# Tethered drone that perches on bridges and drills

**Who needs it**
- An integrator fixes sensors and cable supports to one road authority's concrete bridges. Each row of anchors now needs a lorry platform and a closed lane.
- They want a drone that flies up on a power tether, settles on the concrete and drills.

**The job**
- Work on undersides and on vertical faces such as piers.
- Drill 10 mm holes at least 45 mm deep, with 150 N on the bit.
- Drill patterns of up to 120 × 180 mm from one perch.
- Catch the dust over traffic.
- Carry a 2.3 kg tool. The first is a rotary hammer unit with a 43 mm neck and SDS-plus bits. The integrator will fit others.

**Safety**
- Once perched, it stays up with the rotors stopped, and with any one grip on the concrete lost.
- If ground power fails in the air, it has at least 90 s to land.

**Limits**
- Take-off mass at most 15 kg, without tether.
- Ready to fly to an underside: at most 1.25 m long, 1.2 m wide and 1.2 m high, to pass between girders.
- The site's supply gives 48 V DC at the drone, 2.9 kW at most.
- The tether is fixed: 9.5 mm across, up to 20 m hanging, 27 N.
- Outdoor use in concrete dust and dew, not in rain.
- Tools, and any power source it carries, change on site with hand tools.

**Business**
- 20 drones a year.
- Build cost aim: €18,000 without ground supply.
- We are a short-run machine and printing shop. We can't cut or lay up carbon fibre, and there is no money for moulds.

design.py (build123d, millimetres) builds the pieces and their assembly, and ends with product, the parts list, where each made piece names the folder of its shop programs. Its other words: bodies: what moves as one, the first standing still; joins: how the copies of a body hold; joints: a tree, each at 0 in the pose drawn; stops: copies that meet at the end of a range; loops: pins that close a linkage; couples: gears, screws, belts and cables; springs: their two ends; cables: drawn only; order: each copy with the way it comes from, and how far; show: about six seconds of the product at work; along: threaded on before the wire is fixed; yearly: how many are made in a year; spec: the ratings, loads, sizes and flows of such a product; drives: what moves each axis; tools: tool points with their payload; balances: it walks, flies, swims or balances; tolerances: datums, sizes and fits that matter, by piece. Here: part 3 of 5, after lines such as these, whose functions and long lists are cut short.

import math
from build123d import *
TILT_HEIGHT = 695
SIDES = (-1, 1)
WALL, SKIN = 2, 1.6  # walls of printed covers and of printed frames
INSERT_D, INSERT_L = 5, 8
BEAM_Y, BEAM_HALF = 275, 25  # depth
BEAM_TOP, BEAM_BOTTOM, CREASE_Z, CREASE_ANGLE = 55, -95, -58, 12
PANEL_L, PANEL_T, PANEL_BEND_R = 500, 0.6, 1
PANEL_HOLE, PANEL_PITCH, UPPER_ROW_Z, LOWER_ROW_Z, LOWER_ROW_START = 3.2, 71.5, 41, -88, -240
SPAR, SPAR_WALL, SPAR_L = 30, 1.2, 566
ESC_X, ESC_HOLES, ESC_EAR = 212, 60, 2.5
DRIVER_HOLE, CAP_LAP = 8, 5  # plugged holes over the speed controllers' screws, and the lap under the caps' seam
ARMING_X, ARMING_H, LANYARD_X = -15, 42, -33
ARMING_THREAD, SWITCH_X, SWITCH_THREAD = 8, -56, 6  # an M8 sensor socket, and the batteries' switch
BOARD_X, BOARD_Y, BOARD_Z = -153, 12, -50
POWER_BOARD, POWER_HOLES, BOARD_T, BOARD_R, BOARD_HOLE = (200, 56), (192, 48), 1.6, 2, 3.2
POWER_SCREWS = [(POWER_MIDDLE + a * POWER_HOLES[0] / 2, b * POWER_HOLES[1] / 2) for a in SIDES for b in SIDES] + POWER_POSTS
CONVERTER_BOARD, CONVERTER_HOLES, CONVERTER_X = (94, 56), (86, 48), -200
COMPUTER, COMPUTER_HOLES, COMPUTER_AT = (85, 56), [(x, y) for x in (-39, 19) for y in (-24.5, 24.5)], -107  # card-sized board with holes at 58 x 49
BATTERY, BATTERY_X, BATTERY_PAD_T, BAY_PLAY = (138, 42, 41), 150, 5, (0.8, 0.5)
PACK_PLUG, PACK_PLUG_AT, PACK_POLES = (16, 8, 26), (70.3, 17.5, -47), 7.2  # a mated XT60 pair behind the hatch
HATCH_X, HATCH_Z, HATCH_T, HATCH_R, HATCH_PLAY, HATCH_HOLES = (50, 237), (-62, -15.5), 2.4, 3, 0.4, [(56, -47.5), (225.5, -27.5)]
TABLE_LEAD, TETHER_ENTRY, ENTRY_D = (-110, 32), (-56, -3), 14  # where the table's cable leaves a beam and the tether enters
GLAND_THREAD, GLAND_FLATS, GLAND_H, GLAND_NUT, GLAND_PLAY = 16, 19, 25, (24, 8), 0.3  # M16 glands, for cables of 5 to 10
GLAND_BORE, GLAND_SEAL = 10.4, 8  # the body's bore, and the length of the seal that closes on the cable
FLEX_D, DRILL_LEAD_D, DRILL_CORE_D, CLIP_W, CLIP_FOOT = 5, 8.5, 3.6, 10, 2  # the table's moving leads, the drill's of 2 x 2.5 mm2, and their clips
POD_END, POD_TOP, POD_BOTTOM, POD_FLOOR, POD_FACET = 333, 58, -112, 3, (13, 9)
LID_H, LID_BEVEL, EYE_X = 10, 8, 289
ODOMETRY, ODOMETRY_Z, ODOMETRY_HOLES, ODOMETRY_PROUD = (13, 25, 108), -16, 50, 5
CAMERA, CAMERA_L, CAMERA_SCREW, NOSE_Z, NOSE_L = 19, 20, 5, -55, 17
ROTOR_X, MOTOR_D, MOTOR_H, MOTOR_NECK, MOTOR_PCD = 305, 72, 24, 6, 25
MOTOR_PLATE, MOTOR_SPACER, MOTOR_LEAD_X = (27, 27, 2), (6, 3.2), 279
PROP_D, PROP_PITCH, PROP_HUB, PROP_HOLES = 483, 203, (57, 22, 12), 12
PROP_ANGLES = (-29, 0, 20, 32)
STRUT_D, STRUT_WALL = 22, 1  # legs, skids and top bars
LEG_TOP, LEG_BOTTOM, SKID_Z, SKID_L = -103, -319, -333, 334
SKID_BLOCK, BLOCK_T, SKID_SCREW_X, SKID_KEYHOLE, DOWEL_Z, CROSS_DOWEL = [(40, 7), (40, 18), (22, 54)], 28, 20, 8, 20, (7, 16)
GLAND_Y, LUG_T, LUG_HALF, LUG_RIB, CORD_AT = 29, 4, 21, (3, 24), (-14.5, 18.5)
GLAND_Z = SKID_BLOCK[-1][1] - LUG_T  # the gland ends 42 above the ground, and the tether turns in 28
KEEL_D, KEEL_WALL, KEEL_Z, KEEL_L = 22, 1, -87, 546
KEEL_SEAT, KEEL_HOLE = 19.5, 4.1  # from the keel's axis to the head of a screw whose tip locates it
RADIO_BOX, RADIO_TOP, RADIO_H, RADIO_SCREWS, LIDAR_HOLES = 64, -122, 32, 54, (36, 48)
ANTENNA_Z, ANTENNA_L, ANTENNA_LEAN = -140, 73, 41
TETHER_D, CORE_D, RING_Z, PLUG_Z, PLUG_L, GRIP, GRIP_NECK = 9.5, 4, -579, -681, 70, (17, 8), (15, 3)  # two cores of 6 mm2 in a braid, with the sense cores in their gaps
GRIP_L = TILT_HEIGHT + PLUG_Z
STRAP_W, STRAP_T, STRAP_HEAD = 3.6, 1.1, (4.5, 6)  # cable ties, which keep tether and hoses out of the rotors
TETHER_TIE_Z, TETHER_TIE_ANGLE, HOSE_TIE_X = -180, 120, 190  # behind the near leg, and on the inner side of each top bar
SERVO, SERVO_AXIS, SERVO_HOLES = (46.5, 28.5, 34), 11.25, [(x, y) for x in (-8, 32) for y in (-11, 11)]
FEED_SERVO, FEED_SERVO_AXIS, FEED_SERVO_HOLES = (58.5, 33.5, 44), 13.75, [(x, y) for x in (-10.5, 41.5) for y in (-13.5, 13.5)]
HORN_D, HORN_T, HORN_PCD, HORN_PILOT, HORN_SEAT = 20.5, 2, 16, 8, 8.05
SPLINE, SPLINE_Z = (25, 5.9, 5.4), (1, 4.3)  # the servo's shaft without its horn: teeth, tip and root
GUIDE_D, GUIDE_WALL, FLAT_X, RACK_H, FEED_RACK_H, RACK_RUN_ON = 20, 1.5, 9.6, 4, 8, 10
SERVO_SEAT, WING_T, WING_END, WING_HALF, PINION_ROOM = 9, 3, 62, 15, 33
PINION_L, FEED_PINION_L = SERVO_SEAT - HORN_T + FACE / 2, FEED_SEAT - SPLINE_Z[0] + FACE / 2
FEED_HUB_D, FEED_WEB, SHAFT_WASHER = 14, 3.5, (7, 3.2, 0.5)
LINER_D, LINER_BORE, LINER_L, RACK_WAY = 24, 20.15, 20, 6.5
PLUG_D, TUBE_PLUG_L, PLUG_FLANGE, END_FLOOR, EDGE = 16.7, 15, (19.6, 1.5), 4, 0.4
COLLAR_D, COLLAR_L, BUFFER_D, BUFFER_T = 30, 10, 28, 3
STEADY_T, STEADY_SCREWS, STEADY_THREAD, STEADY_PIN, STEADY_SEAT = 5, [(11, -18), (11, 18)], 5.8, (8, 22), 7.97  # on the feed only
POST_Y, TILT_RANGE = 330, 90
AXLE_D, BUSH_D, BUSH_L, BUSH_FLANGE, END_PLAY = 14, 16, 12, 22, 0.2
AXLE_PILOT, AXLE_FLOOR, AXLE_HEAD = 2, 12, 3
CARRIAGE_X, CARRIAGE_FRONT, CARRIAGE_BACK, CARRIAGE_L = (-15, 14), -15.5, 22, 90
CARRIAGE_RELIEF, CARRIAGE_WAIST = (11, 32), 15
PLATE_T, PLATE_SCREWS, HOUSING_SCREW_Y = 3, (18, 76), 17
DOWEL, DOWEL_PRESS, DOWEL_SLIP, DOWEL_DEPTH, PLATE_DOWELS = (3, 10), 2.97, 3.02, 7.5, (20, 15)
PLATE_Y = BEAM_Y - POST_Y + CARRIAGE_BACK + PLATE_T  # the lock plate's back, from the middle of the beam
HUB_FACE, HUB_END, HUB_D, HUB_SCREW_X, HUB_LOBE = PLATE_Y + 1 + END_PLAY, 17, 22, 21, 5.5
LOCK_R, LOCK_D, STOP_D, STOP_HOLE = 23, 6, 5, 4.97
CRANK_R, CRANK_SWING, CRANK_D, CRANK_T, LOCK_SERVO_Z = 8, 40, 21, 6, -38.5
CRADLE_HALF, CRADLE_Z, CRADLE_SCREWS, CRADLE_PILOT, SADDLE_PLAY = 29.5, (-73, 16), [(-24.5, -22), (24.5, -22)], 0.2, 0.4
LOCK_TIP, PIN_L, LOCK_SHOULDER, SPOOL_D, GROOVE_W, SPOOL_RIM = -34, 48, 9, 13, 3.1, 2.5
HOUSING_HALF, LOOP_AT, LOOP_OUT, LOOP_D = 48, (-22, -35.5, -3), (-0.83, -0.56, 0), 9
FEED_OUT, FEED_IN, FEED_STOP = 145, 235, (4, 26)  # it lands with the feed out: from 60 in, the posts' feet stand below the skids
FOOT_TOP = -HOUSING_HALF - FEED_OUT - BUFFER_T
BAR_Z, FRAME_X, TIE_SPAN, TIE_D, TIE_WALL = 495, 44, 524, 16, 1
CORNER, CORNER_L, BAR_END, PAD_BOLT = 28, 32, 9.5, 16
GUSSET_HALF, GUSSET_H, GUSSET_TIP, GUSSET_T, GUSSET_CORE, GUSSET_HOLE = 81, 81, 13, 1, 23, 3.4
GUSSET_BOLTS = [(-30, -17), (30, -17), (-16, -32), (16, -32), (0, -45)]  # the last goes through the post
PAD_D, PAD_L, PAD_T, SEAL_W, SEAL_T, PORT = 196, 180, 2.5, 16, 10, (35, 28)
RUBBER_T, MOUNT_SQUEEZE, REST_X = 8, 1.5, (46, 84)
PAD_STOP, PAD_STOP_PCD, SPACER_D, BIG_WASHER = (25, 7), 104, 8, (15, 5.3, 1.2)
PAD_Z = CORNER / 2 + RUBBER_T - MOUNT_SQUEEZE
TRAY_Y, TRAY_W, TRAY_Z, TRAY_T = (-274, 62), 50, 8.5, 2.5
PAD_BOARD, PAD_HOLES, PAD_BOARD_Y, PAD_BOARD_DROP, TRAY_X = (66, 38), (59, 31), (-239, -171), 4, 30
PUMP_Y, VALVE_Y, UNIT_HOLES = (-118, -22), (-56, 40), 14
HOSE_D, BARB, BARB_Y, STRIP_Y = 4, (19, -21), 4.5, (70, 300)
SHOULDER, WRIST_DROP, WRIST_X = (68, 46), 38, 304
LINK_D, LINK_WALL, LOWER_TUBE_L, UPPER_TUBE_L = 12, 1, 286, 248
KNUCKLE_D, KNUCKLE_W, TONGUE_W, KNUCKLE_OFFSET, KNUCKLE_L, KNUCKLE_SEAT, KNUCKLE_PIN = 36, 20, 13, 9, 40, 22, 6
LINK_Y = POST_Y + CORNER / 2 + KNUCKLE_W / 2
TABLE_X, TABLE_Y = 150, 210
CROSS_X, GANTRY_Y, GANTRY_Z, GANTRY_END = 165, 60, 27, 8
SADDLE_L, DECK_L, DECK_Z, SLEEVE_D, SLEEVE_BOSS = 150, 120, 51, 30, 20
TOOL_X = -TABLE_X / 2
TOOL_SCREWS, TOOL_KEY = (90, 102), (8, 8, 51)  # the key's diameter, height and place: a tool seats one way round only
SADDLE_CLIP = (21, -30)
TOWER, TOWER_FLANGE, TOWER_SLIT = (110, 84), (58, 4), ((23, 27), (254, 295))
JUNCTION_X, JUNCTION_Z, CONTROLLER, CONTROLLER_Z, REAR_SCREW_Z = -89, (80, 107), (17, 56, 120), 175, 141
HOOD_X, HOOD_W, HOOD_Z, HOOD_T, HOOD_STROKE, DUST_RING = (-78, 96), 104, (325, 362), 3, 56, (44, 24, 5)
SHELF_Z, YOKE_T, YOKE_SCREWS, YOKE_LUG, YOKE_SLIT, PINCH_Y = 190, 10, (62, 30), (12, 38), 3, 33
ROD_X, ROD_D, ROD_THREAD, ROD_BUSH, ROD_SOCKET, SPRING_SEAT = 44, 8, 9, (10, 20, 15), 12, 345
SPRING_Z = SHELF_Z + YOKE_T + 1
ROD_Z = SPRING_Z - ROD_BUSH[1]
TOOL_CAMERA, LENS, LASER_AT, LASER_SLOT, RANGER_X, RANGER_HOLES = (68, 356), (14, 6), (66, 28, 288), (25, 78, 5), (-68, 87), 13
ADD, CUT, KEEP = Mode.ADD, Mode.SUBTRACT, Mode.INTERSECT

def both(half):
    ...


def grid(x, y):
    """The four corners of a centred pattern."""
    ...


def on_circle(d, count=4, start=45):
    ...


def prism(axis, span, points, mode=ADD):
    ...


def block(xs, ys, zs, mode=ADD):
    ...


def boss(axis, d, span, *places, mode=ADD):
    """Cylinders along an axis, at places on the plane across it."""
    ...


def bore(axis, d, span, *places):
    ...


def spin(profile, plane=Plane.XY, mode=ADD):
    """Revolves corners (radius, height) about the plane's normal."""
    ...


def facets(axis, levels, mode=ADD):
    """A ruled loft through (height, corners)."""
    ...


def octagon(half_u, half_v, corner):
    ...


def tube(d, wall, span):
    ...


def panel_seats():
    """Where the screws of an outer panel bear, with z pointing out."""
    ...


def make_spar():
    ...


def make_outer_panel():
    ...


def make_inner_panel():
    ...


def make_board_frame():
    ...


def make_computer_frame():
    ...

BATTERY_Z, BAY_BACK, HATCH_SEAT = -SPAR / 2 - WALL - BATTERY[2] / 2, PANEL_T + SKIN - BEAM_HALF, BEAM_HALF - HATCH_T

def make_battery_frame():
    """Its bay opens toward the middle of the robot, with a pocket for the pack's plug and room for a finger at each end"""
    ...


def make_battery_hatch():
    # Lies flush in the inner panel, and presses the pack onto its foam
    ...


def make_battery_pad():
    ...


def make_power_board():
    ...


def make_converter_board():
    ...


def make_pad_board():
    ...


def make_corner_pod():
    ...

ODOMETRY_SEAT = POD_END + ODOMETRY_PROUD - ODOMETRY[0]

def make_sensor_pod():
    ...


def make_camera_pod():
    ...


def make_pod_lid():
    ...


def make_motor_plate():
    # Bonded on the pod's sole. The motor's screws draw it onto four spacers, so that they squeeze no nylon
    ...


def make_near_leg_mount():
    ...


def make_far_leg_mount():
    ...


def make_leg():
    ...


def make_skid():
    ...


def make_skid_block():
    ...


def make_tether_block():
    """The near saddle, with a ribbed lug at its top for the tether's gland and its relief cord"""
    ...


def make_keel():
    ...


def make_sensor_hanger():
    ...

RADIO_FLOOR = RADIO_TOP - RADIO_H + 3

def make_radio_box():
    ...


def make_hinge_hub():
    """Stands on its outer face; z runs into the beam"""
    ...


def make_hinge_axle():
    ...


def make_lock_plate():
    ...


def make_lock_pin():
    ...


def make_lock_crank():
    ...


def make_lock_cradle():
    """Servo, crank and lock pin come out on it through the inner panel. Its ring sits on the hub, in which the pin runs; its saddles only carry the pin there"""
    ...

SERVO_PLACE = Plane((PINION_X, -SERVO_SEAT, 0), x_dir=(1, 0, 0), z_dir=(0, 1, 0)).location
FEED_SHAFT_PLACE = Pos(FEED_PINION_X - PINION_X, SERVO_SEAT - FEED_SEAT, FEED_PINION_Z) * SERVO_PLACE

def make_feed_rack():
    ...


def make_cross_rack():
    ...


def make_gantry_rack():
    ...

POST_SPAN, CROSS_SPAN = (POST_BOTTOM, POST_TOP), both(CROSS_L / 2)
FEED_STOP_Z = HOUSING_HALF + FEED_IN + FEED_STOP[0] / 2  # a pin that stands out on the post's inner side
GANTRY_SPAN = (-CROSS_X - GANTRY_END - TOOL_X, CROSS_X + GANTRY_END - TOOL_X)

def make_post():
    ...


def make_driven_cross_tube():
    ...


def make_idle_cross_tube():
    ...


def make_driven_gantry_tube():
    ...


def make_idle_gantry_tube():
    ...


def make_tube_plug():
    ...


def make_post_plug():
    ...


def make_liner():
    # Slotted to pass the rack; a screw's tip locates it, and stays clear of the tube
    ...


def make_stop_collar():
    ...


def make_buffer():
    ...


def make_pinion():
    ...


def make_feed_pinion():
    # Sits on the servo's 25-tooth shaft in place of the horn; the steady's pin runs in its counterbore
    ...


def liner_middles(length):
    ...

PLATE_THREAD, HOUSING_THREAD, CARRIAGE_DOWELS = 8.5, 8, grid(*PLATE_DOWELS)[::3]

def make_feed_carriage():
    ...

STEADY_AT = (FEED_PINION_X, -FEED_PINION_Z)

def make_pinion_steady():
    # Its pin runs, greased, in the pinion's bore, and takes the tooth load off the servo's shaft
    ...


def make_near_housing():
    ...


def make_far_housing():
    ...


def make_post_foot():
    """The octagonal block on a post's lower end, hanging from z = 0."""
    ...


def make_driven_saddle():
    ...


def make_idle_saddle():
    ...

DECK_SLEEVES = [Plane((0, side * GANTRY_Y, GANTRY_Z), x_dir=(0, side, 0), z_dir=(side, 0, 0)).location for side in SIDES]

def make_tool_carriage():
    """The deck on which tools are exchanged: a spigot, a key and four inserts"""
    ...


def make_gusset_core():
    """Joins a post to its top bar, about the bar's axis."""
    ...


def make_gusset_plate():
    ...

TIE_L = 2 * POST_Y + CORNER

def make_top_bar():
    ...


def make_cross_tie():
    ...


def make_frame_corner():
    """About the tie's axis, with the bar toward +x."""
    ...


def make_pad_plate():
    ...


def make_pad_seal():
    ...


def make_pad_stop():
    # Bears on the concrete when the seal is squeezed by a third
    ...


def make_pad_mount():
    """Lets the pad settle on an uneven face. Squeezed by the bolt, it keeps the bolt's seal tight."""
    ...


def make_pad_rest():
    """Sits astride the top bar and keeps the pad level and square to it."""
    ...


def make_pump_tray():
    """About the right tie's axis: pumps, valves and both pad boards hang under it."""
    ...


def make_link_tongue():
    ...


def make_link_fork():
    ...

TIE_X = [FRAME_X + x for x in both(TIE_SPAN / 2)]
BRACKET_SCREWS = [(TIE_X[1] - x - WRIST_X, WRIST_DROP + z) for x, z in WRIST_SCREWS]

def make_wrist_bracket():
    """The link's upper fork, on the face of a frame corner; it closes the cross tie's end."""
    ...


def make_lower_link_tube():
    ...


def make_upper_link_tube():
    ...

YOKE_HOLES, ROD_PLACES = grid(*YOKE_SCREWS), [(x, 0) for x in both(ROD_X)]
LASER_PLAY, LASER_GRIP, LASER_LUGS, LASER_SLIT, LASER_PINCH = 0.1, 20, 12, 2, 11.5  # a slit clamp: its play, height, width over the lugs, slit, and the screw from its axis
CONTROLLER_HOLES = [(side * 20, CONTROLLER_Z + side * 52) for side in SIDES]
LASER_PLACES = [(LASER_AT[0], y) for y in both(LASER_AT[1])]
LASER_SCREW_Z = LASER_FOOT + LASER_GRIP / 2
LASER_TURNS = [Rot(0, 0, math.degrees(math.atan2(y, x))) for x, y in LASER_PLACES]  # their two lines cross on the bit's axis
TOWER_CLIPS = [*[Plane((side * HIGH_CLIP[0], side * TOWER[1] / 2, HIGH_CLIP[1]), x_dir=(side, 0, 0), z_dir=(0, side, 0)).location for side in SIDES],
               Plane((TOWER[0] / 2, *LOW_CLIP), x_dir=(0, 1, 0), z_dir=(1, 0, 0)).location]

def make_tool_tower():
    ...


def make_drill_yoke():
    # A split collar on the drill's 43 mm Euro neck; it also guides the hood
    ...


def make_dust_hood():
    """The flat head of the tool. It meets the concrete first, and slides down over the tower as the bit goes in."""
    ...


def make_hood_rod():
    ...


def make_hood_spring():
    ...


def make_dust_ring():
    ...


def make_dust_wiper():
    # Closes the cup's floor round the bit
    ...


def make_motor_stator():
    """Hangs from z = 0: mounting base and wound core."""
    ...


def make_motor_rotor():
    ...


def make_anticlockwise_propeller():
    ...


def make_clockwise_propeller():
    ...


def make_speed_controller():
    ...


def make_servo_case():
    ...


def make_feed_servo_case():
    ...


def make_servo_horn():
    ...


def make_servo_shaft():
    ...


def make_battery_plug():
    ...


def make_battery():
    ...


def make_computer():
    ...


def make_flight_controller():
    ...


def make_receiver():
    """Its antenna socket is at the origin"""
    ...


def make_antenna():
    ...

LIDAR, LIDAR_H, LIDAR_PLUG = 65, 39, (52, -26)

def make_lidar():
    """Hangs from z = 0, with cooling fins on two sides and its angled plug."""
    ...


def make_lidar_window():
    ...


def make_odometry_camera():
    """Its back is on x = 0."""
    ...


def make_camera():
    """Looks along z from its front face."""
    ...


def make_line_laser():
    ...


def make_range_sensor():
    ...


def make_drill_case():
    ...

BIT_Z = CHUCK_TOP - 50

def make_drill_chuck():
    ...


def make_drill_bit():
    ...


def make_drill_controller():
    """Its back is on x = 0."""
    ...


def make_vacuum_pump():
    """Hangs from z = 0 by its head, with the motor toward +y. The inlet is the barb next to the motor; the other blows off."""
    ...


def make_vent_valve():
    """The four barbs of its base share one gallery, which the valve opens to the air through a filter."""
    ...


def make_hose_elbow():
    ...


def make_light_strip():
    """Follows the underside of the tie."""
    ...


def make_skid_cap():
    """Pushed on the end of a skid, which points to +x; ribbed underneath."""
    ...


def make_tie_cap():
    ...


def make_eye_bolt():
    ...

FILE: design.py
def make_gland(cable):
    r, tail = GLAND_THREAD / 2, -GLAND_NUT[1]
    with BuildPart() as gland:
        spin([(0, tail), (r, tail), (r, 5.5), (0.56 * GLAND_FLATS, 5.5), (0.56 * GLAND_FLATS, GLAND_H - 5), (0.4 * GLAND_FLATS, GLAND_H), (0, GLAND_H)])
        prism("Z", (0, 3.5), on_circle(GLAND_FLATS * 2 / math.sqrt(3), 6, 0))
        bore("Z", cable + 0.2, (tail, GLAND_H))
        bore("Z", GLAND_BORE, (tail, GLAND_H - GLAND_SEAL))
    return gland.part


def make_blanking_plug():
    """A blind grommet. Its head lies on z = 0"""
    r = DRIVER_HOLE / 2
    with BuildPart() as plug:
        spin([(0, 1.5), (r + 1, 1.5), (r + 2, 0.5), (r + 2, 0), (r + 0.1, 0), (r + 0.1, -SKIN), (r + 0.6, -SKIN), (r - 0.5, -SKIN - 2), (r - 1.5, -SKIN - 2), (r - 1.5, 0), (0, 0)])
    return plug.part


ARMING_FLANGE, ARMING_NOSE, ARMING_TAIL, SWITCH_BODY = 2.5, 7, 8, (13, 8, 15)


def make_arming_socket():
    """Its flange seals on z = 0"""
    with BuildPart() as inlet:
        boss("Z", ARMING_THREAD, (-ARMING_TAIL, ARMING_FLANGE + ARMING_NOSE))
        prism("Z", (0, ARMING_FLANGE), on_circle(12.7, 6, 0))
    return inlet.part


def make_arming_plug():
    """Bridges the socket's poles in two pairs. Its ring screws onto the socket."""
    with BuildPart() as plug:
        spin([(0, ARMING_FLANGE), (5.5, ARMING_FLANGE), (5.5, 13), (4, 13), (4, ARMING_H - 10), (5, ARMING_H - 8), (5, ARMING_H, 3), (0, ARMING_H)])
        bore("Z", ARMING_THREAD, (ARMING_FLANGE, ARMING_FLANGE + ARMING_NOSE + 0.5))
    return plug.part


def make_main_switch():
    """Its body bears on z = 0 from below. The lever must be lifted to be moved"""
    length, width, height = SWITCH_BODY
    with BuildPart() as switch:
        block(both(length / 2), both(width / 2), (-height, 0))
        spin([(0, 0), (SWITCH_THREAD / 2, 0), (SWITCH_THREAD / 2, 7), (1.5, 7), (1.5, 9), (2.3, 9), (2.3, 17, 1), (0, 17)])
    return switch.part


PLUG_LEVELS = [(z, octagon(x, y, 2)) for z, x, y in ((0, 5.5, 5.2), (11, 6, 5.2), (13, 8, 5.5), (28, 11, 6), (42, 11, 6), (57, 8, 5.5), (59, 6, 5.2), (PLUG_L, 5.5, 5.2))]


def make_tether_plug():
    """A mated pair with a boot at each end."""
    with BuildPart() as plug:
        facets("Z", PLUG_LEVELS)
    return plug.part


def make_plug_clip():
    """Clasps the pair's thick middle and hooks behind both shoulders, so that they can't shake apart. A lanyard from its tab keeps it on the tail."""
    with BuildPart() as clip:
        block(both(13), (-5.5, 8), [PLUG_L / 2 + z for z in both(4)])
        block(both(3), (4.5, 8), (9, PLUG_L - 9))
        block((-16, -8), both(3), (PLUG_L / 2 - 4, PLUG_L / 2 + 9))
        facets("Z", PLUG_LEVELS, CUT)
    return clip.part


def make_relief_grip():
    """Potted on the ground's tether and on its half of the plug. It hangs the tether on the cord, so that neither contacts nor gland carry its weight."""
    with BuildPart() as grip:
        boss("Z", GRIP[0], (-GRIP_L, GRIP[1] - GRIP_L))
        boss("Z", GRIP_NECK[0], (-GRIP_L, GRIP_NECK[1]))
        bore("Z", TETHER_D, (-GRIP_L, 0))
        facets("Z", PLUG_LEVELS, CUT)
    return grip.part


def make_relief_ring():
    """Ties the robot's own tail to the cord."""
    with BuildPart() as ring:
        Sphere(8)
        bore("Z", TETHER_D, both(8))
    return ring.part


def make_cross_dowel():
    with BuildPart() as dowel:
        boss("Y", CROSS_DOWEL[0], both(CROSS_DOWEL[1] / 2))
        bore("Z", 4, both(CROSS_DOWEL[0]))
    return dowel.part


def clip_eye(cable):
    """Where a clip holds its cable: beside its screw, and over its foot."""
    return (cable / 2 + 5.5, cable / 2 + 1)


def make_cable_clip(cable):
    """Its screw is at the origin, and its cable runs along y"""
    eye = clip_eye(cable)
    with BuildPart() as clip:
        boss("Y", 2 * eye[1], both(CLIP_W / 2), eye)
        block((-4.5, eye[0]), both(CLIP_W / 2), (0, CLIP_FOOT))
        bore("Y", cable, both(CLIP_W / 2), eye)
        bore("Z", PANEL_HOLE, (0, CLIP_FOOT))
    return clip.part


def beside_strut(cable):
    """From a strut's axis to that of a cable which lies against it."""
    return (STRUT_D + cable) / 2


def make_cable_tie(cable):
    """Drawn tight round a strut and a cable, which lies toward +x. Its tail is cut off"""
    apart, (head_h, head_w) = beside_strut(cable), STRAP_HEAD
    wrap = math.degrees(math.acos((STRUT_D - cable) / 2 / apart))
    with BuildPart() as tie:
        for out, mode in ((STRAP_T, ADD), (0, CUT)):
            with BuildSketch():
                with BuildLine():
                    on_strut = CenterArc((0, 0), STRUT_D / 2 + out, wrap, 360 - 2 * wrap)
                    on_cable = CenterArc((apart, 0), cable / 2 + out, -wrap, 2 * wrap)
                    Line(on_strut @ 1, on_cable @ 0)
                    Line(on_cable @ 1, on_strut @ 0)
                make_face()
            extrude(amount=STRAP_W / 2, both=True, mode=mode)
        with Locations((apart + (cable + STRAP_T + head_h) / 2, 0)):
            Box(head_h, head_w, head_w)
    return tie.part


def flanged_bush(inner, outer, length, flange):
    """The flange stands on z = 0."""
    with BuildPart() as bush:
        spin([(inner / 2, 1), (flange / 2, 1), (flange / 2, 0), (outer / 2, 0), (outer / 2, 1.4 - length), (outer / 2 - 0.3, 1 - length), (inner / 2, 1 - length)])
    return bush.part


def make_hinge_bush():
    return flanged_bush(AXLE_D + 0.03, BUSH_D + 0.02, BUSH_L, BUSH_FLANGE)


def make_rod_bush():
    return flanged_bush(ROD_D + 0.03, ROD_BUSH[0] + 0.02, *ROD_BUSH[1:])


# Standard parts

def fastener(d, length, head, key):
    with BuildPart() as screw:
        spin([(0, -length), (0.38 * d, -length), (d / 2, 0.12 * d - length), *head, (0, head[-1][1])])
        prism("Z", (head[-1][1] - 0.4 * d, head[-1][1]), on_circle(key * 2 / math.sqrt(3), 6, 0), CUT)
    return screw.part


def make_cap_screw(d, length):
    r = {2: 3.8, 2.5: 4.5, 3: 5.5, 4: 7, 5: 8.5}[d] / 2
    return fastener(d, length, [(d / 2, 0), (r, 0), (r, 0.9 * d), (0.9 * r, d)], 0.8 * d)


def make_button_screw(d, length):
    return fastener(d, length, [(d / 2, 0), (0.95 * d, 0), (0.95 * d, 0.08 * d), (0.86 * d, 0.22 * d), (0.42 * d, 0.55 * d)], 0.6 * d)


def make_countersunk_screw(d, length):
    return fastener(d, length, [(d / 2, -0.62 * d), (1.12 * d, 0)], 0.6 * d)


def make_tapping_screw(d, length):
    with BuildPart() as screw:
        spin([(0, -length), (0.1 * d, -length), (d / 2, 0.8 * d - length), (d / 2, 0), (0.95 * d, 0), (0.95 * d, 0.48 * d), (0.62 * d, 0.83 * d), (0, 0.83 * d)])
        for xs, ys in ((both(0.45 * d), both(0.1 * d)), (both(0.1 * d), both(0.45 * d))):
            block(xs, ys, (0.4 * d, d), CUT)
    return screw.part


def make_set_screw(d, length):
    return fastener(d, length, [(d / 2, 0)], 0.5 * d)


def make_nut(d, flats, hexagon, height):
    with BuildPart() as nut:
        prism("Z", (0, hexagon), on_circle(flats * 2 / math.sqrt(3), 6, 0))
        boss("Z", 0.9 * flats, (0, height))
        bore("Z", d, (0, height))
    return nut.part


def make_ring(outer, inner, span):
    with BuildPart() as ring:
        tube(outer, (outer - inner) / 2, span)
    return ring.part


def make_dowel(d, length):
    with BuildPart() as dowel:
        boss("Z", d, (0, length))
        chamfer(dowel.edges().filter_by(GeomType.CIRCLE), 0.3)
    return dowel.part


# Places

def aim(at, out):
    """A place whose z points out."""
    return Plane(at, z_dir=out).location


def each(frames, *places):
    return [frame * place for frame in frames for place in places]


def spots(points, z=0):
    return [Pos(x, y, z) for x, y in points]


UP, OVER, INWARD, OUTWARD, TURNED = Pos(0, 0, TILT_HEIGHT), Rot(180, 0, 0), Rot(-90, 0, 0), Rot(90, 0, 0), Rot(0, 0, 180)
ALONG_X = Plane.YZ.location
BEAMS = [UP * Rot(0, 0, turn) * Pos(0, -BEAM_Y, 0) for turn in (0, 180)]
PODS = each(BEAMS, Pos(), TURNED)
MOTORS = each(PODS, Pos(ROTOR_X, 0, POD_BOTTOM))
ROTORS = [motor * Rot(0, 0, angle) for motor, angle in zip(MOTORS, PROP_ANGLES)]
PROP_Z = -MOTOR_H - MOTOR_NECK
BOARDS = [beam * Pos(x, BOARD_Y, BOARD_Z) * OUTWARD for beam, x in zip([*BEAMS, BEAMS[1]], (BOARD_X, COMPUTER_AT, CONVERTER_X))]
HATCH_SEATS = each(BEAMS, *[Pos(x, HATCH_SEAT, z) * INWARD for x, z in HATCH_HOLES])
CONTROLLERS = each(PODS, Pos(ESC_X, 0, SPAR / 2))
SKIDS = each(BEAMS, Pos(0, 0, SKID_Z))
SKID_SEAT = math.sqrt((STRUT_D / 2 - STRUT_WALL) ** 2 - 3.5 ** 2)  # where a screw's head bears inside the skid
PILOT_CAMERA = PODS[3] * Plane((POD_END + NOSE_L, 0, NOSE_Z), x_dir=(0, 0, -1), z_dir=(1, 0, 0)).location
AXLES = each(BEAMS, Pos(0, PLATE_Y - PLATE_T - AXLE_PILOT, 0) * INWARD)
LOCK_SERVOS = each(BEAMS, Pos(-CRANK_R, 0, LOCK_SERVO_Z))
LOCK_HORNS = each(LOCK_SERVOS, Rot(0, 0, 180 - CRANK_SWING / 2))
CRADLE_SEATS = each(BEAMS, *[Pos(x, HATCH_SEAT, z) * INWARD for x, z in CRADLE_SCREWS])
ARMING, SWITCH = each(BEAMS[:1], Pos(ARMING_X, 0, BEAM_TOP), Pos(SWITCH_X, 0, BEAM_TOP - SKIN))
POSTS = [UP * Pos(0, side * POST_Y, 0) for side in SIDES]
CARRIAGES = [POSTS[0], POSTS[1] * OVER]
STEADIES = each(CARRIAGES, Pos(0, CARRIAGE_WAIST, 0) * INWARD)
SADDLES = [UP * Plane((side * CROSS_X, 0, 0), x_dir=(side, 0, 0), z_dir=(0, -side, 0)).location for side in (1, -1)]
TOOL = UP * Pos(TOOL_X, 0, 0)
SLEEVES = each([TOOL], *DECK_SLEEVES)
GANTRY_TUBES = [SLEEVES[1], Pos(0, -2 * GANTRY_Y, 0) * SLEEVES[1]]
SLIDES = [(place, length) for places, length in ((CARRIAGES, CARRIAGE_L), (SADDLES, SADDLE_L), (SLEEVES, DECK_L)) for place in places]
FEED_SHAFTS, TABLE_SERVOS = each(CARRIAGES, FEED_SHAFT_PLACE), each([SADDLES[0], SLEEVES[1]], SERVO_PLACE)
FEED_SERVOS, RACK_SERVOS = each(FEED_SHAFTS, Rot(0, 0, -90)), FEED_SHAFTS + TABLE_SERVOS

TUBE_ENDS = [place * end for places, span in ((POSTS, POST_SPAN), (SADDLES, CROSS_SPAN), (GANTRY_TUBES, GANTRY_SPAN)) for place in places
             for end in (Pos(0, 0, span[0]) * OVER, Pos(0, 0, span[1]))]
COLLARS = each([SADDLES[0], SADDLES[0] * OVER], Pos(0, 0, (TABLE_Y + SADDLE_L) / 2 + BUFFER_T))
BUFFERS = [*each(COLLARS, Pos(0, 0, -BUFFER_T)), *each(POSTS, Pos(0, 0, FOOT_TOP)), *each(GANTRY_TUBES[:1], Pos(0, 0, -DECK_L / 2 - BUFFER_T), Pos(0, 0, TABLE_X + DECK_L / 2))]
GUSSETS = each(POSTS, Pos(0, 0, BAR_Z))
GUSSET_FACES = [GUSSETS[0], GUSSETS[1] * TURNED]
CORNERS = each(GUSSETS, Pos(TIE_X[0], 0, 0), Pos(TIE_X[1], 0, 0) * TURNED)
PADS = each(CORNERS, Pos(PAD_BOLT, 0, PAD_Z))
PORT_SIDES, ELBOW_TURNS = (1, -1, -1, 1), (0, -90, 0, 90)
ELBOWS = [pad * Pos(PORT[0], side * PORT[1], 0) * Rot(0, 0, turn) for pad, side, turn in zip(PADS, PORT_SIDES, ELBOW_TURNS)]
TRAY = UP * Pos(TIE_X[1], 0, BAR_Z)
PUMPS, VALVES = (each([TRAY], *[Pos(TRAY_X, y, TRAY_Z) for y in ys]) for ys in (PUMP_Y, VALVE_Y))
PAD_BOARDS = [TRAY * Plane((TRAY_X, y, TRAY_Z - PAD_BOARD_DROP), x_dir=(0, 1, 0), z_dir=(0, 0, -1)).location for y in PAD_BOARD_Y]
BOARD_SCREWS = [*each(PAD_BOARDS, *spots(grid(*PAD_HOLES), BOARD_T)), *each(BOARDS[:1], *spots(POWER_SCREWS, BOARD_T)),
                *each(BOARDS[2:], *spots(grid(*CONVERTER_HOLES), BOARD_T))]
CAMERAS = [PILOT_CAMERA, TOOL * Pos(TOOL_CAMERA[0], 0, TOOL_CAMERA[1])]
RANGERS = each([TOOL], *[Pos(x, 0, HOOD_Z[1] - HOOD_T) for x in RANGER_X])
LASER_CLAMPS = each([TOOL], *[aim((x + LASER_PINCH, y, LASER_SCREW_Z), (0, side, 0)) for side, (x, y) in zip(SIDES, LASER_PLACES)])
CASE_SCREWS = [*each([UP], *spots(grid(RADIO_SCREWS, RADIO_SCREWS), RADIO_TOP + 3)),
               *each([TOOL], *[aim((-TOWER[0] / 2 - 3, y, z), (-1, 0, 0)) for y, z in CONTROLLER_HOLES])]
CAMERA_SCREWS = [camera * aim((0, side * (CAMERA / 2 + 2.65), -CAMERA_SCREW), (0, side, 0)) for camera, side in ((CAMERAS[0], -1), (CAMERAS[0], 1), (CAMERAS[1], 1))]
GLAND, TETHER_PLUG = SKIDS[0] * Pos(0, GLAND_Y, GLAND_Z), BEAMS[0] * Pos(0, GLAND_Y, PLUG_Z)
LEAD_GLANDS = each(BEAMS, Pos(TABLE_LEAD[0], BEAM_HALF, TABLE_LEAD[1]) * INWARD)
KEEL_SCREWS = [*each(BEAMS, Pos(0, BEAM_HALF, KEEL_Z - KEEL_SEAT) * OVER), UP * Pos(0, 0, KEEL_Z + KEEL_SEAT)]
CLIPS = [*each([TOOL], *TOWER_CLIPS), SADDLES[0] * Plane((0, *SADDLE_CLIP), x_dir=(0, 0, -1), z_dir=(0, 1, 0)).location]
TETHER_TIE = BEAMS[0] * Pos(0, 0, TETHER_TIE_Z) * Rot(0, 0, TETHER_TIE_ANGLE)
HOSE_TIES = [gusset * Plane((HOSE_TIE_X, 0, 0), x_dir=(0, -side, 0), z_dir=(-1, 0, 0)).location for gusset, side in zip(GUSSETS, SIDES)]

# The elbow lies where the two links meet.
WRIST = (WRIST_X, BAR_Z - WRIST_DROP)
LOWER_RUN, UPPER_LINK = LOWER_TUBE_L + 2 * KNUCKLE_SEAT, UPPER_TUBE_L + 2 * KNUCKLE_SEAT
LOWER_LINK, LINK_SPAN = math.hypot(LOWER_RUN, 2 * KNUCKLE_OFFSET), math.dist(SHOULDER, WRIST)
RISE = math.atan2(WRIST[1] - SHOULDER[1], WRIST[0] - SHOULDER[0]) - math.acos((LOWER_LINK ** 2 + LINK_SPAN ** 2 - UPPER_LINK ** 2) / (2 * LOWER_LINK * LINK_SPAN))
ELBOW = (SHOULDER[0] + LOWER_LINK * math.cos(RISE), SHOULDER[1] + LOWER_LINK * math.sin(RISE))
LOWER_ANGLE = math.degrees(RISE - math.atan2(2 * KNUCKLE_OFFSET, LOWER_RUN))
UPPER_ANGLE = math.degrees(math.atan2(WRIST[1] - ELBOW[1], WRIST[0] - ELBOW[0]))
PIVOTS = [UP * Pos(x, -LINK_Y, z) for x, z in (SHOULDER, ELBOW, WRIST)]
TONGUES = [pivot * Rot(0, -angle, 0) for pivot, angle in zip(PIVOTS, (LOWER_ANGLE, LOWER_ANGLE + 180, UPPER_ANGLE + 180))]
FORK = PIVOTS[1] * Rot(0, -UPPER_ANGLE, 0) * OVER
LINK_TUBE = Pos(KNUCKLE_SEAT, 0, KNUCKLE_OFFSET) * ALONG_X


def copies(piece, places):
    return [place * piece for place in places]


if __name__ == "__main__":
    assembly = Compound(children=[
        *copies(make_spar(), BEAMS),  # Spar
        BEAMS[0] * make_near_leg_mount(),  # Near leg mount-1
        BEAMS[1] * make_far_leg_mount(),  # Far leg mount-1
        BEAMS[0] * make_board_frame(),  # Board frame-1
        BEAMS[1] * make_computer_frame(),  # Computer frame-1
        *copies(make_battery_frame(), BEAMS),  # Battery frame
        *copies(make_outer_panel(), BEAMS),  # Outer panel
        *copies(make_inner_panel(), each(BEAMS, TURNED)),  # Inner panel
        LEAD_GLANDS[0] * make_gland(DRILL_LEAD_D),  # Lead gland-1
        LEAD_GLANDS[1] * make_gland(FLEX_D),  # Bus gland-1
        *copies(make_nut(GLAND_THREAD, *GLAND_NUT, GLAND_NUT[1]), each(LEAD_GLANDS, Pos(0, 0, -PANEL_T) * OVER)),  # Lead gland nut
        *copies(make_blanking_plug(), each(PODS, *[Pos(ESC_X + x, 0, BEAM_TOP) for x in both(ESC_HOLES / 2)])),  # Blanking plug
        ARMING * make_arming_socket(),  # Arming socket-1
        ARMING * Pos(0, 0, -SKIN) * OVER * make_nut(ARMING_THREAD, 11, 3, 3),  # Socket nut-1
        ARMING * make_arming_plug(),  # Arming plug-1
        SWITCH * make_main_switch(),  # Main switch-1
        SWITCH * Pos(0, 0, SKIN) * make_nut(SWITCH_THREAD, 10, 3, 4.5),  # Switch nut-1
        *copies(make_tapping_screw(2.9, 6.5), each(PODS, *panel_seats())),  # Panel screw
        *copies(make_corner_pod(), PODS[::2]),  # Corner pod
        PODS[1] * make_sensor_pod(),  # Sensor pod-1
        PODS[3] * make_camera_pod(),  # Camera pod-1
        *copies(make_pod_lid(), PODS),  # Pod lid
        *copies(make_eye_bolt(), each(PODS, Pos(EYE_X, 0, POD_TOP + LID_H))),  # Eye bolt
        *copies(make_motor_plate(), each(MOTORS, Pos(0, 0, POD_FLOOR))),  # Motor plate
        *copies(make_ring(*MOTOR_SPACER, (0, POD_FLOOR)), each(MOTORS, *spots(on_circle(MOTOR_PCD)))),  # Motor spacer
        *copies(make_motor_stator(), MOTORS),  # Motor stator
        *copies(make_motor_rotor(), ROTORS),  # Motor rotor
        *copies(make_cap_screw(3, 10), each(MOTORS, *spots(on_circle(MOTOR_PCD), POD_FLOOR + MOTOR_PLATE[2]))),  # Motor screw, thread lock
        *copies(make_anticlockwise_propeller(), each(ROTORS[::2], Pos(0, 0, PROP_Z))),  # Propeller CCW
        *copies(make_clockwise_propeller(), each(ROTORS[1::2], Pos(0, 0, PROP_Z))),  # Propeller CW
        *copies(make_cap_screw(3, 18), each(ROTORS, *[Pos(0, y, PROP_Z - PROP_HUB[2]) * OVER for y in both(PROP_HOLES / 2)])),  # Hub screw, thread lock
        *copies(make_speed_controller(), CONTROLLERS),  # Speed controller
        *copies(make_tapping_screw(2.9, 6.5), each(CONTROLLERS, *[Pos(x, 0, ESC_EAR) for x in both(ESC_HOLES / 2)])),  # Controller screw
        BOARDS[0] * make_power_board(),  # Power board-1
        BOARDS[1] * make_computer(),  # Computer-1
        BOARDS[2] * make_converter_board(),  # Converter board-1
        *copies(make_pad_board(), PAD_BOARDS),  # Pad board
        *copies(make_tapping_screw(2.9, 9.5), BOARD_SCREWS),  # Board screw
        *copies(make_tapping_screw(2.2, 6.5), each(BOARDS[1:2], *spots(COMPUTER_HOLES, BOARD_T))),  # Computer screw
        *copies(make_battery(), each(BEAMS, Pos(BATTERY_X, HATCH_SEAT - BATTERY[1] / 2, BATTERY_Z))),  # Backup battery
        *copies(make_battery_plug(), each(BEAMS, Pos(*PACK_PLUG_AT))),  # Battery plug
        *copies(make_battery_pad(), each(BEAMS, Pos(BATTERY_X, BAY_BACK, BATTERY_Z) * INWARD)),  # Battery pad
        *copies(make_battery_hatch(), BEAMS),  # Battery hatch
        *copies(make_button_screw(4, 10), each(HATCH_SEATS, Pos(0, 0, HATCH_T))),  # Hatch screw, with locking patch
        PODS[1] * Pos(ODOMETRY_SEAT, 0, ODOMETRY_Z) * make_odometry_camera(),  # Odometry camera-1
        *copies(make_button_screw(3, 5), each(PODS[1:2], *[aim((ODOMETRY_SEAT - WALL, 0, ODOMETRY_Z + z), (-1, 0, 0)) for z in both(ODOMETRY_HOLES / 2)])),  # Odometry screw, thread lock
        *copies(make_camera(), CAMERAS),  # Camera
        *copies(make_cap_screw(2, 6), CAMERA_SCREWS),  # Camera screw, thread lock
        *copies(make_leg(), BEAMS),  # Leg
        *copies(make_skid(), each(SKIDS, ALONG_X)),  # Skid
        SKIDS[0] * make_tether_block(),  # Tether block-1
        SKIDS[1] * make_skid_block(),  # Skid block-1
        *copies(make_cross_dowel(), each(SKIDS, *[Pos(x, 0, DOWEL_Z) for x in both(SKID_SCREW_X)])),  # Cross dowel
        *copies(make_cap_screw(4, 16), each(SKIDS, *[Pos(x, 0, SKID_SEAT) * OVER for x in both(SKID_SCREW_X)])),  # Skid screw, thread lock
        *copies(make_skid_cap(), each(SKIDS, *[turn * Pos(SKID_L / 2, 0, 0) for turn in (Pos(), TURNED)])),  # Skid cap
        *copies(make_cap_screw(3, 30), each(GUSSET_FACES, *[Pos(x, -GUSSET_CORE / 2 - GUSSET_T, z) * OUTWARD for x, z in GUSSET_BOLTS])),  # Gusset bolt
        *copies(make_nut(3, 5.5, 2.4, 4), each(GUSSET_FACES, *[Pos(x, GUSSET_CORE / 2 + GUSSET_T, z) * INWARD for x, z in GUSSET_BOLTS])),  # Gusset nut
        GLAND * OVER * make_gland(TETHER_D),  # Tether gland-1
        GLAND * Pos(0, 0, LUG_T) * make_nut(GLAND_THREAD, *GLAND_NUT, GLAND_NUT[1]),  # Gland nut-1
        TETHER_TIE * make_cable_tie(TETHER_D),  # Tether tie-1
        TETHER_PLUG * make_tether_plug(),  # Tether plug-1
        TETHER_PLUG * make_plug_clip(),  # Plug clip-1
        BEAMS[0] * Pos(0, GLAND_Y, RING_Z) * make_relief_ring(),  # Relief ring-1
        TETHER_PLUG * make_relief_grip(),  # Relief grip-1
        UP * Pos(0, 0, KEEL_Z) * OUTWARD * make_keel(),  # Keel-1
        *copies(make_button_screw(4, 10), KEEL_SCREWS),  # Keel screw, thread lock
        UP * make_sensor_hanger(),  # Sensor hanger-1
        UP * make_radio_box(),  # Radio box-1
        UP * Pos(-9, 0, RADIO_FLOOR) * make_flight_controller(),  # Flight controller-1
        UP * Pos(RADIO_BOX / 2 - WALL, 0, ANTENNA_Z) * make_receiver(),  # Receiver-1
        UP * Pos(RADIO_BOX / 2, 0, ANTENNA_Z) * make_antenna(),  # Antenna-1
        UP * Pos(0, 0, RADIO_TOP - RADIO_H) * make_lidar(),  # Lidar-1
        UP * Pos(0, 0, RADIO_TOP - RADIO_H - LIDAR_H) * make_lidar_window(),  # Lidar window-1
        *copies(make_cap_screw(3, 8), [*each([UP], *spots(grid(*LIDAR_HOLES), RADIO_FLOOR)), *each(PUMPS + VALVES, *[Pos(x, 0, TRAY_T) for x in both(UNIT_HOLES / 2)])]),  # Unit screw, thread lock
        *copies(make_tapping_screw(2.9, 9.5), CASE_SCREWS),  # Case screw
        *copies(make_hinge_hub(), each(BEAMS, Pos(0, HUB_FACE, 0) * INWARD)),  # Hinge hub
        *copies(make_hinge_bush(), each(BEAMS, Pos(0, HUB_FACE, 0) * OUTWARD, Pos(0, HUB_END, 0) * INWARD)),  # Hinge bush
        *copies(make_dowel(STOP_D, 16), each(BEAMS, Pos(0, PLATE_Y - PLATE_T, LOCK_R) * INWARD)),  # Tilt stop
        *copies(make_cap_screw(4, 12), [*each(BEAMS, *[Pos(x, SPAR_WALL - SPAR / 2, 0) * INWARD for x in both(HUB_SCREW_X)]), *each([TOOL], *spots(grid(*TOOL_SCREWS), DECK_Z + TOWER_FLANGE[1]))]),  # Mounting screw, thread lock
        *copies(make_hinge_axle(), AXLES),  # Hinge axle
        *copies(make_cap_screw(5, 20), each(AXLES, Pos(0, 0, AXLE_FLOOR))),  # Axle screw, thread lock
        *copies(make_lock_pin(), each(BEAMS, Pos(0, LOCK_TIP, -LOCK_R) * INWARD)),  # Lock pin
        *copies(make_lock_crank(), each(LOCK_HORNS, Pos(0, 0, HORN_T))),  # Lock crank
        *copies(make_dowel(*DOWEL), each(LOCK_HORNS, Pos(-CRANK_R, 0, HORN_T))),  # Crank pin
        *copies(make_countersunk_screw(2, 10), each(LOCK_HORNS, *spots(on_circle(HORN_PCD), HORN_T + CRANK_T))),  # Crank screw, thread lock
        *copies(make_lock_cradle(), BEAMS),  # Lock cradle
        *copies(make_button_screw(4, 10), each(CRADLE_SEATS, Pos(0, 0, HATCH_T))),  # Cradle screw, with locking patch
        *copies(make_dowel(*DOWEL), each(CARRIAGES, *[Pos(x, CARRIAGE_BACK - DOWEL_DEPTH, z) * INWARD for x, z in CARRIAGE_DOWELS])),  # Plate dowel
        *copies(make_lock_plate(), [UP * Pos(0, y, 0) * OUTWARD for y in (PLATE_Y - BEAM_Y, BEAM_Y - PLATE_Y + PLATE_T)]),  # Lock plate
        *copies(make_button_screw(4, 10), each(CARRIAGES, *[Pos(x, CARRIAGE_BACK + PLATE_T, z) * INWARD for x, z in grid(*PLATE_SCREWS)])),  # Plate screw, thread lock
        *copies(make_feed_carriage(), CARRIAGES),  # Feed carriage
        POSTS[0] * make_near_housing(),  # Near housing-1
        POSTS[1] * make_far_housing(),  # Far housing-1
        *copies(make_countersunk_screw(3, 10), each(CARRIAGES, *[aim((0, HOUSING_SCREW_Y, side * HOUSING_HALF), (0, 0, side)) for side in SIDES])),  # Housing screw, thread lock
        *copies(make_liner(), [place * Pos(0, 0, z - LINER_L / 2) for place, length in SLIDES for z in liner_middles(length)]),  # Bearing liner
        *copies(make_button_screw(3, 5), each(CARRIAGES, *[Pos(0, CARRIAGE_FRONT, z) * OUTWARD for z in liner_middles(CARRIAGE_L)])),  # Liner screw, thread lock
        *copies(make_tapping_screw(2.9, 9.5), [place * Pos(0, -SLEEVE_BOSS, z) * OUTWARD for place, length in SLIDES[2:] for z in liner_middles(length)]),  # Sleeve screw
        *copies(make_feed_servo_case(), FEED_SERVOS),  # Feed servo
        *copies(make_servo_case(), TABLE_SERVOS + LOCK_SERVOS),  # Servo
        *copies(make_servo_shaft(), FEED_SHAFTS),  # Servo shaft
        *copies(make_servo_horn(), TABLE_SERVOS + LOCK_HORNS),  # Servo horn
        *copies(make_cap_screw(2.5, 6), each(FEED_SERVOS, *spots(FEED_SERVO_HOLES, WING_T)) + each(TABLE_SERVOS + LOCK_SERVOS, *spots(SERVO_HOLES, WING_T))),  # Servo screw, thread lock
        *copies(make_feed_pinion(), each(FEED_SHAFTS, Pos(0, 0, SPLINE_Z[0]))),  # Feed pinion
        *copies(make_ring(*SHAFT_WASHER[:2], (0, SHAFT_WASHER[2])), each(FEED_SHAFTS, Pos(0, 0, SPLINE_Z[0] + FEED_WEB))),  # Shaft washer
        *copies(make_button_screw(3, 6), each(FEED_SHAFTS, Pos(0, 0, SPLINE_Z[0] + FEED_WEB + SHAFT_WASHER[2]))),  # Shaft screw, thread lock
        *copies(make_pinion(), each(TABLE_SERVOS, Pos(0, 0, HORN_T))),  # Pinion
        *copies(make_cap_screw(2, 12), each(TABLE_SERVOS, *spots(on_circle(HORN_PCD), HORN_T + PINION_L))),  # Pinion screw, thread lock
        *copies(make_pinion_steady(), STEADIES),  # Pinion steady
        *copies(make_dowel(*STEADY_PIN), each(STEADIES, Pos(*STEADY_AT, STEADY_T) * OVER)),  # Steady pin
        *copies(make_button_screw(3, 10), each(STEADIES, *spots(STEADY_SCREWS, STEADY_T))),  # Steady screw, thread lock
        *copies(make_post(), POSTS),  # Post
        *copies(make_ring(FEED_STOP[0] + 0.05, FEED_STOP[0] / 2, (0, FEED_STOP[1])), each([POSTS[0], POSTS[1] * TURNED], Pos(0, -GUIDE_D / 2, FEED_STOP_Z) * INWARD)),  # Feed stop
        *copies(make_feed_rack(), POSTS),  # Feed rack
        *copies(make_post_foot(), each([POSTS[0], POSTS[1] * TURNED], Pos(0, 0, FOOT_TOP))),  # Post foot
        *copies(make_post_plug(), each(TUBE_ENDS[:4], Pos(0, 0, -TUBE_PLUG_L))),  # Post plug
        *copies(make_tube_plug(), each(TUBE_ENDS[4:], Pos(0, 0, -TUBE_PLUG_L))),  # Tube plug
        *copies(make_button_screw(5, 16), [*each(TUBE_ENDS[0:4:2], Pos(0, 0, END_FLOOR)), *each(TUBE_ENDS[4:8], Pos(0, 0, SPAR_WALL)), *each(TUBE_ENDS[8:], Pos(0, 0, END_FLOOR + BIG_WASHER[2]))]),  # End screw, thread lock
        *copies(make_ring(*BIG_WASHER[:2], (0, BIG_WASHER[2])), each(TUBE_ENDS[8:], Pos(0, 0, END_FLOOR))),  # Saddle washer
        *copies(make_ring(SPACER_D, 5.3, both(CORNER / 2)), GUSSETS),  # Post spacer
        *copies(make_ring(*BIG_WASHER[:2], (0, BIG_WASHER[2])), each(GUSSETS, Pos(0, 0, CORNER / 2))),  # Post washer
        *copies(make_button_screw(5, 40), each(GUSSETS, Pos(0, 0, CORNER / 2 + BIG_WASHER[2]))),  # Post screw, thread lock
        *copies(make_stop_collar(), COLLARS),  # Stop collar
        *copies(make_set_screw(4, 5), each(COLLARS, aim((-COLLAR_D / 2, 0, COLLAR_L / 2), (-1, 0, 0)))),  # Collar screw, thread lock
        *copies(make_buffer(), BUFFERS),  # Buffer
        *copies(make_gusset_core(), GUSSETS),  # Gusset core
        *copies(make_gusset_plate(), each(GUSSET_FACES, *[Pos(0, y, 0) * OUTWARD for y in (-GUSSET_CORE / 2, GUSSET_CORE / 2 + GUSSET_T)])),  # Gusset plate
        *copies(make_top_bar(), each(GUSSETS, ALONG_X)),  # Top bar
        *copies(make_frame_corner(), CORNERS),  # Frame corner
        *copies(make_cross_tie(), [UP * Pos(x, 0, BAR_Z) * OUTWARD for x in TIE_X]),  # Cross tie
        *copies(make_tie_cap(), [UP * aim((x, side * TIE_L / 2, BAR_Z), (0, side, 0)) for x, side in ((TIE_X[0], -1), (TIE_X[0], 1), (TIE_X[1], 1))]),  # Tie cap
        *copies(make_pad_plate(), [pad if side > 0 else pad * Pos(0, 0, PAD_T) * OVER for pad, side in zip(PADS, PORT_SIDES)]),  # Suction pad
        *copies(make_pad_seal(), each(PADS, Pos(0, 0, PAD_T))),  # Pad seal
        *copies(make_pad_stop(), each(PADS, *spots(on_circle(PAD_STOP_PCD, 4, 0), PAD_T))),  # Pad stop
        *copies(make_pad_mount(), each(PADS, Pos(0, 0, MOUNT_SQUEEZE / 2 - RUBBER_T))),  # Pad mount
        *copies(make_pad_rest(), each(PADS, *[Pos(x, 0, -PAD_Z) * ALONG_X for x in REST_X])),  # Pad rest
        *copies(make_ring(10, 5.3, (0, 1)), each(PADS, Pos(0, 0, PAD_T))),  # Sealing washer
        *copies(make_button_screw(5, 45), each(PADS, Pos(0, 0, PAD_T + 1))),  # Pad bolt
        *copies(make_nut(5, 8, 4.7, 6.2), each(PADS, Pos(0, 0, -PAD_Z - CORNER / 2) * OVER)),  # Pad nut
        *copies(make_hose_elbow(), ELBOWS),  # Hose elbow
        *copies(make_cable_tie(HOSE_D), HOSE_TIES),  # Hose tie
        TRAY * make_pump_tray(),  # Pump tray-1
        *copies(make_vacuum_pump(), PUMPS),  # Vacuum pump
        *copies(make_vent_valve(), VALVES),  # Vent valve
        TRAY * make_light_strip(),  # Light strip-1
        PIVOTS[2] * make_wrist_bracket(),  # Wrist bracket-1
        *copies(make_tapping_screw(2.2, 9.5), each(PIVOTS[2:], *[Pos(x, KNUCKLE_W / 2 - 3, z) * OUTWARD for x, z in BRACKET_SCREWS])),  # Bracket screw
        *copies(make_link_tongue(), TONGUES),  # Link tongue
        FORK * make_link_fork(),  # Link fork-1
        TONGUES[0] * LINK_TUBE * make_lower_link_tube(),  # Lower link tube-1
        FORK * LINK_TUBE * make_upper_link_tube(),  # Upper link tube-1
        *copies(make_dowel(KNUCKLE_PIN, KNUCKLE_W), each(PIVOTS, Pos(0, KNUCKLE_W / 2, 0) * OUTWARD)),  # Link pin
        SADDLES[0] * make_driven_cross_tube(),  # Driven cross tube-1
        SADDLES[1] * make_idle_cross_tube(),  # Idle cross tube-1
        SADDLES[0] * make_cross_rack(),  # Cross rack-1
        SADDLES[0] * make_driven_saddle(),  # Driven saddle-1
        SADDLES[1] * make_idle_saddle(),  # Idle saddle-1
        GANTRY_TUBES[0] * make_driven_gantry_tube(),  # Driven gantry tube-1
        GANTRY_TUBES[1] * make_idle_gantry_tube(),  # Idle gantry tube-1
        GANTRY_TUBES[0] * make_gantry_rack(),  # Gantry rack-1
        TOOL * make_tool_carriage(),  # Tool carriage-1
        *copies(make_ring(INSERT_D, 4, (-INSERT_L, 0)), [*each(PODS, Pos(EYE_X, 0, POD_TOP)), *each([TOOL], *spots(grid(*TOOL_SCREWS), DECK_Z), *spots(YOKE_HOLES, SHELF_Z)), *HATCH_SEATS, *KEEL_SCREWS, *CRADLE_SEATS]),  # Insert
        TOOL * make_tool_tower(),  # Tool tower-1
        TOOL * make_drill_case(),  # Hammer drill-1
        TOOL * make_drill_chuck(),  # Drill chuck-1
        TOOL * Pos(0, 0, BIT_Z) * make_drill_bit(),  # Drill bit-1

        TOOL * Pos(-TOWER[0] / 2, 0, CONTROLLER_Z) * make_drill_controller(),  # Drill controller-1
        TOOL * Pos(0, -TOWER[1] / 2, REAR_SCREW_Z) * OUTWARD * make_button_screw(4, 16),  # Drill screw, thread lock-1
        TOOL * Pos(0, 0, SHELF_Z) * make_drill_yoke(),  # Drill yoke-1
        *copies(make_cap_screw(4, 18), each([TOOL], *spots(YOKE_HOLES, SHELF_Z + YOKE_T))),  # Yoke screw, thread lock
        TOOL * aim((YOKE_LUG[0], PINCH_Y, SHELF_Z + YOKE_T / 2), (1, 0, 0)) * make_cap_screw(4, 20),  # Pinch screw, thread lock-1
        *copies(make_rod_bush(), each([TOOL], *spots(ROD_PLACES, SHELF_Z + YOKE_T))),  # Rod bush
        *copies(make_hood_rod(), each([TOOL], *spots(ROD_PLACES, ROD_Z))),  # Hood rod
        *copies(make_ring(9, 4.3, (0, 0.8)), each([TOOL], *spots(ROD_PLACES, ROD_Z - 0.8))),  # Rod washer
        *copies(make_button_screw(4, 8), each([TOOL], *[Pos(x, y, ROD_Z - 0.8) * OVER for x, y in ROD_PLACES])),  # Rod screw, thread lock
        *copies(make_hood_spring(), each([TOOL], *spots(ROD_PLACES, SPRING_Z))),  # Hood spring
        TOOL * make_dust_hood(),  # Dust hood-1
        TOOL * Pos(0, 0, HOOD_Z[1]) * make_dust_ring(),  # Dust ring-1
        TOOL * Pos(0, 0, HOOD_Z[0]) * make_dust_wiper(),  # Dust wiper-1
        *copies(make_countersunk_screw(4, 12), each([TOOL], *spots(ROD_PLACES, HOOD_Z[1]))),  # Hood screw, thread lock
        *copies(make_range_sensor(), RANGERS),  # Range sensor
        *copies(make_cap_screw(2, 6), each(RANGERS, *[Pos(0, y, HOOD_T) for y in both(RANGER_HOLES / 2)])),  # Sensor screw, thread lock
        *copies(make_line_laser(), [TOOL * place * turn for place, turn in zip(spots(LASER_PLACES, LASER_AT[2]), LASER_TURNS)]),  # Line laser
        *copies(make_cap_screw(3, 18), each(LASER_CLAMPS, Pos(0, 0, LASER_LUGS / 2))),  # Laser screw
        *copies(make_nut(3, 5.5, 2.4, 4), each(LASER_CLAMPS, OVER * Pos(0, 0, LASER_LUGS / 2))),  # Laser nut
        CLIPS[0] * make_cable_clip(DRILL_LEAD_D),  # Drill lead clip-1
        *copies(make_cable_clip(FLEX_D), CLIPS[1:]),  # Cable clip
        *copies(make_tapping_screw(2.9, 9.5), each(CLIPS, Pos(0, 0, CLIP_FOOT))),  # Clip screw
    ])


# The product

def named(piece, *numbers):
    return [f"{piece}-{n}" for n in numbers or (1,)]


def lot(piece, k, count, after=0):
    """The k-th lot of count copies."""
    return named(piece, *range(after + k * count + 1, after + (k + 1) * count + 1))


def one(*pieces):
    return [f"{piece}-1" for piece in pieces]


def made(material, finish, *names, **more):
    return {name: {"folder": name.lower().replace(" ", "_"), "material": material, "finish": finish, **more} for name in names}


def standard(size, *names, **more):
    return {name: {"bought": size, **more} for name in names}


def unit(name, finish, grams, *threads, **more):
    return {"bought": name, "finish": finish, "grams": grams, **({"threads": [thread for some in threads for thread in some]} if threads else {}), **more}


THREAD_PITCH = {2: 0.4, 2.5: 0.45, 3: 0.5, 4: 0.7, 5: 0.8, 6: 0.75, 8: 1}


def threads(d, starts, run, male=False):
    return [{"male": male, "d": d, "pitch": THREAD_PITCH[d], "from": list(start), "to": list(Vector(start) + Vector(run))} for start in starts]


def at(place, x=0, y=0, z=0):
    return [round(v, 3) for v in (place * Pos(x, y, z)).position]


def way(place, x=0, y=0, z=1):
    return [round(v, 4) for v in (place * Pos(x, y, z)).position - place.position]


YELLOW, BLACK, ANODISED, HARD_ANODISED, BRIGHT = "#e9a916 plastic", "#17171a plastic", "#17171a anodised aluminium", "#17171a hard anodised aluminium", "zinc steel"
MOTOR_UNIT = "brushless outrunner motor 6215, 170 KV, 48 V, 1.8 kW, sealed ball bearings"
SERVO_UNIT = "bus servo with absolute encoder, 12 V, 353:1 gearbox, 4.1 N m, 46 rpm"
FEED_UNIT = "bus servo with absolute encoder, 12 V, 272:1 gearbox, 10.6 N m, 30 rpm"
DRILL_UNIT = "brushless rotary hammer gear motor, SDS-plus, 48 V, 600 W, 1100 rpm, Hall encoder"
LIDAR_UNIT = "360 degree dome lidar, 12 V, 6.5 W"
PLUG_UNIT = "anti-spark XT90 plug pair with locking clip, 60 V, 90 A"

PIECES = {
    **made("PA12", YELLOW, "Corner pod", "Sensor pod", "Camera pod", "Pod lid", "Near leg mount", "Far leg mount", "Skid block", "Tether block", "Sensor hanger", "Near housing", "Far housing",
           "Post foot", "Link tongue", "Link fork", "Wrist bracket"),
    **made("PA12", BLACK, "Board frame", "Computer frame", "Battery frame", "Battery hatch", "Lock cradle", "Radio box", "Gusset core", "Frame corner", "Pump tray", "Driven saddle", "Idle saddle", "Tool carriage", "Tool tower", "Dust hood"),
    **made("aluminium 6061-T6", HARD_ANODISED, "Post", "Driven cross tube", "Idle cross tube", "Driven gantry tube", "Idle gantry tube", "Hood rod"),
    **made("aluminium 6061-T6", ANODISED, "Spar", "Leg", "Skid", "Keel", "Top bar", "Cross tie", "Lower link tube", "Upper link tube",
           "Hinge hub", "Feed carriage", "Drill yoke", "Stop collar", "Lock crank", "Lock plate", "Gusset plate", "Suction pad"),
    **made("aluminium 6061-T6", "aluminium", "Tube plug", "Post plug", "Motor plate", "Pinion steady"),
    **made("aluminium 7075-T6", HARD_ANODISED, "Feed rack", "Cross rack", "Gantry rack"),
    **made("aluminium 5052-H32", ANODISED, "Outer panel", "Inner panel"),
    **made("stainless steel 303", "stainless steel", "Hinge axle", "Lock pin", "Pinion", "Feed pinion"),
    **made("stainless steel 304", "stainless steel", "Hood spring"),
    **made("acetal (POM)", "white plastic", "Bearing liner"),
    **made("rubber EPDM", "black rubber", "Buffer", "Pad mount", "Pad rest", "Pad stop"),
    **made("foam", "black foam", "Pad seal", "Dust ring", "Battery pad"),
    **made("felt", "grey felt", "Dust wiper"),
    **made("FR4", "green", "Power board", "Converter board", "Pad board"),
    **standard("TAPPING 2.9x6.5", "Panel screw", "Controller screw", finish=BRIGHT),
    **standard("TAPPING 2.9x9.5", "Case screw", "Board screw", "Sleeve screw", "Clip screw"),
    **standard("TAPPING 2.2x6.5", "Computer screw"),
    **standard("TAPPING 2.2x9.5", "Bracket screw"),
    **standard("ISO4762 M2x6", "Camera screw, thread lock", "Sensor screw, thread lock"),
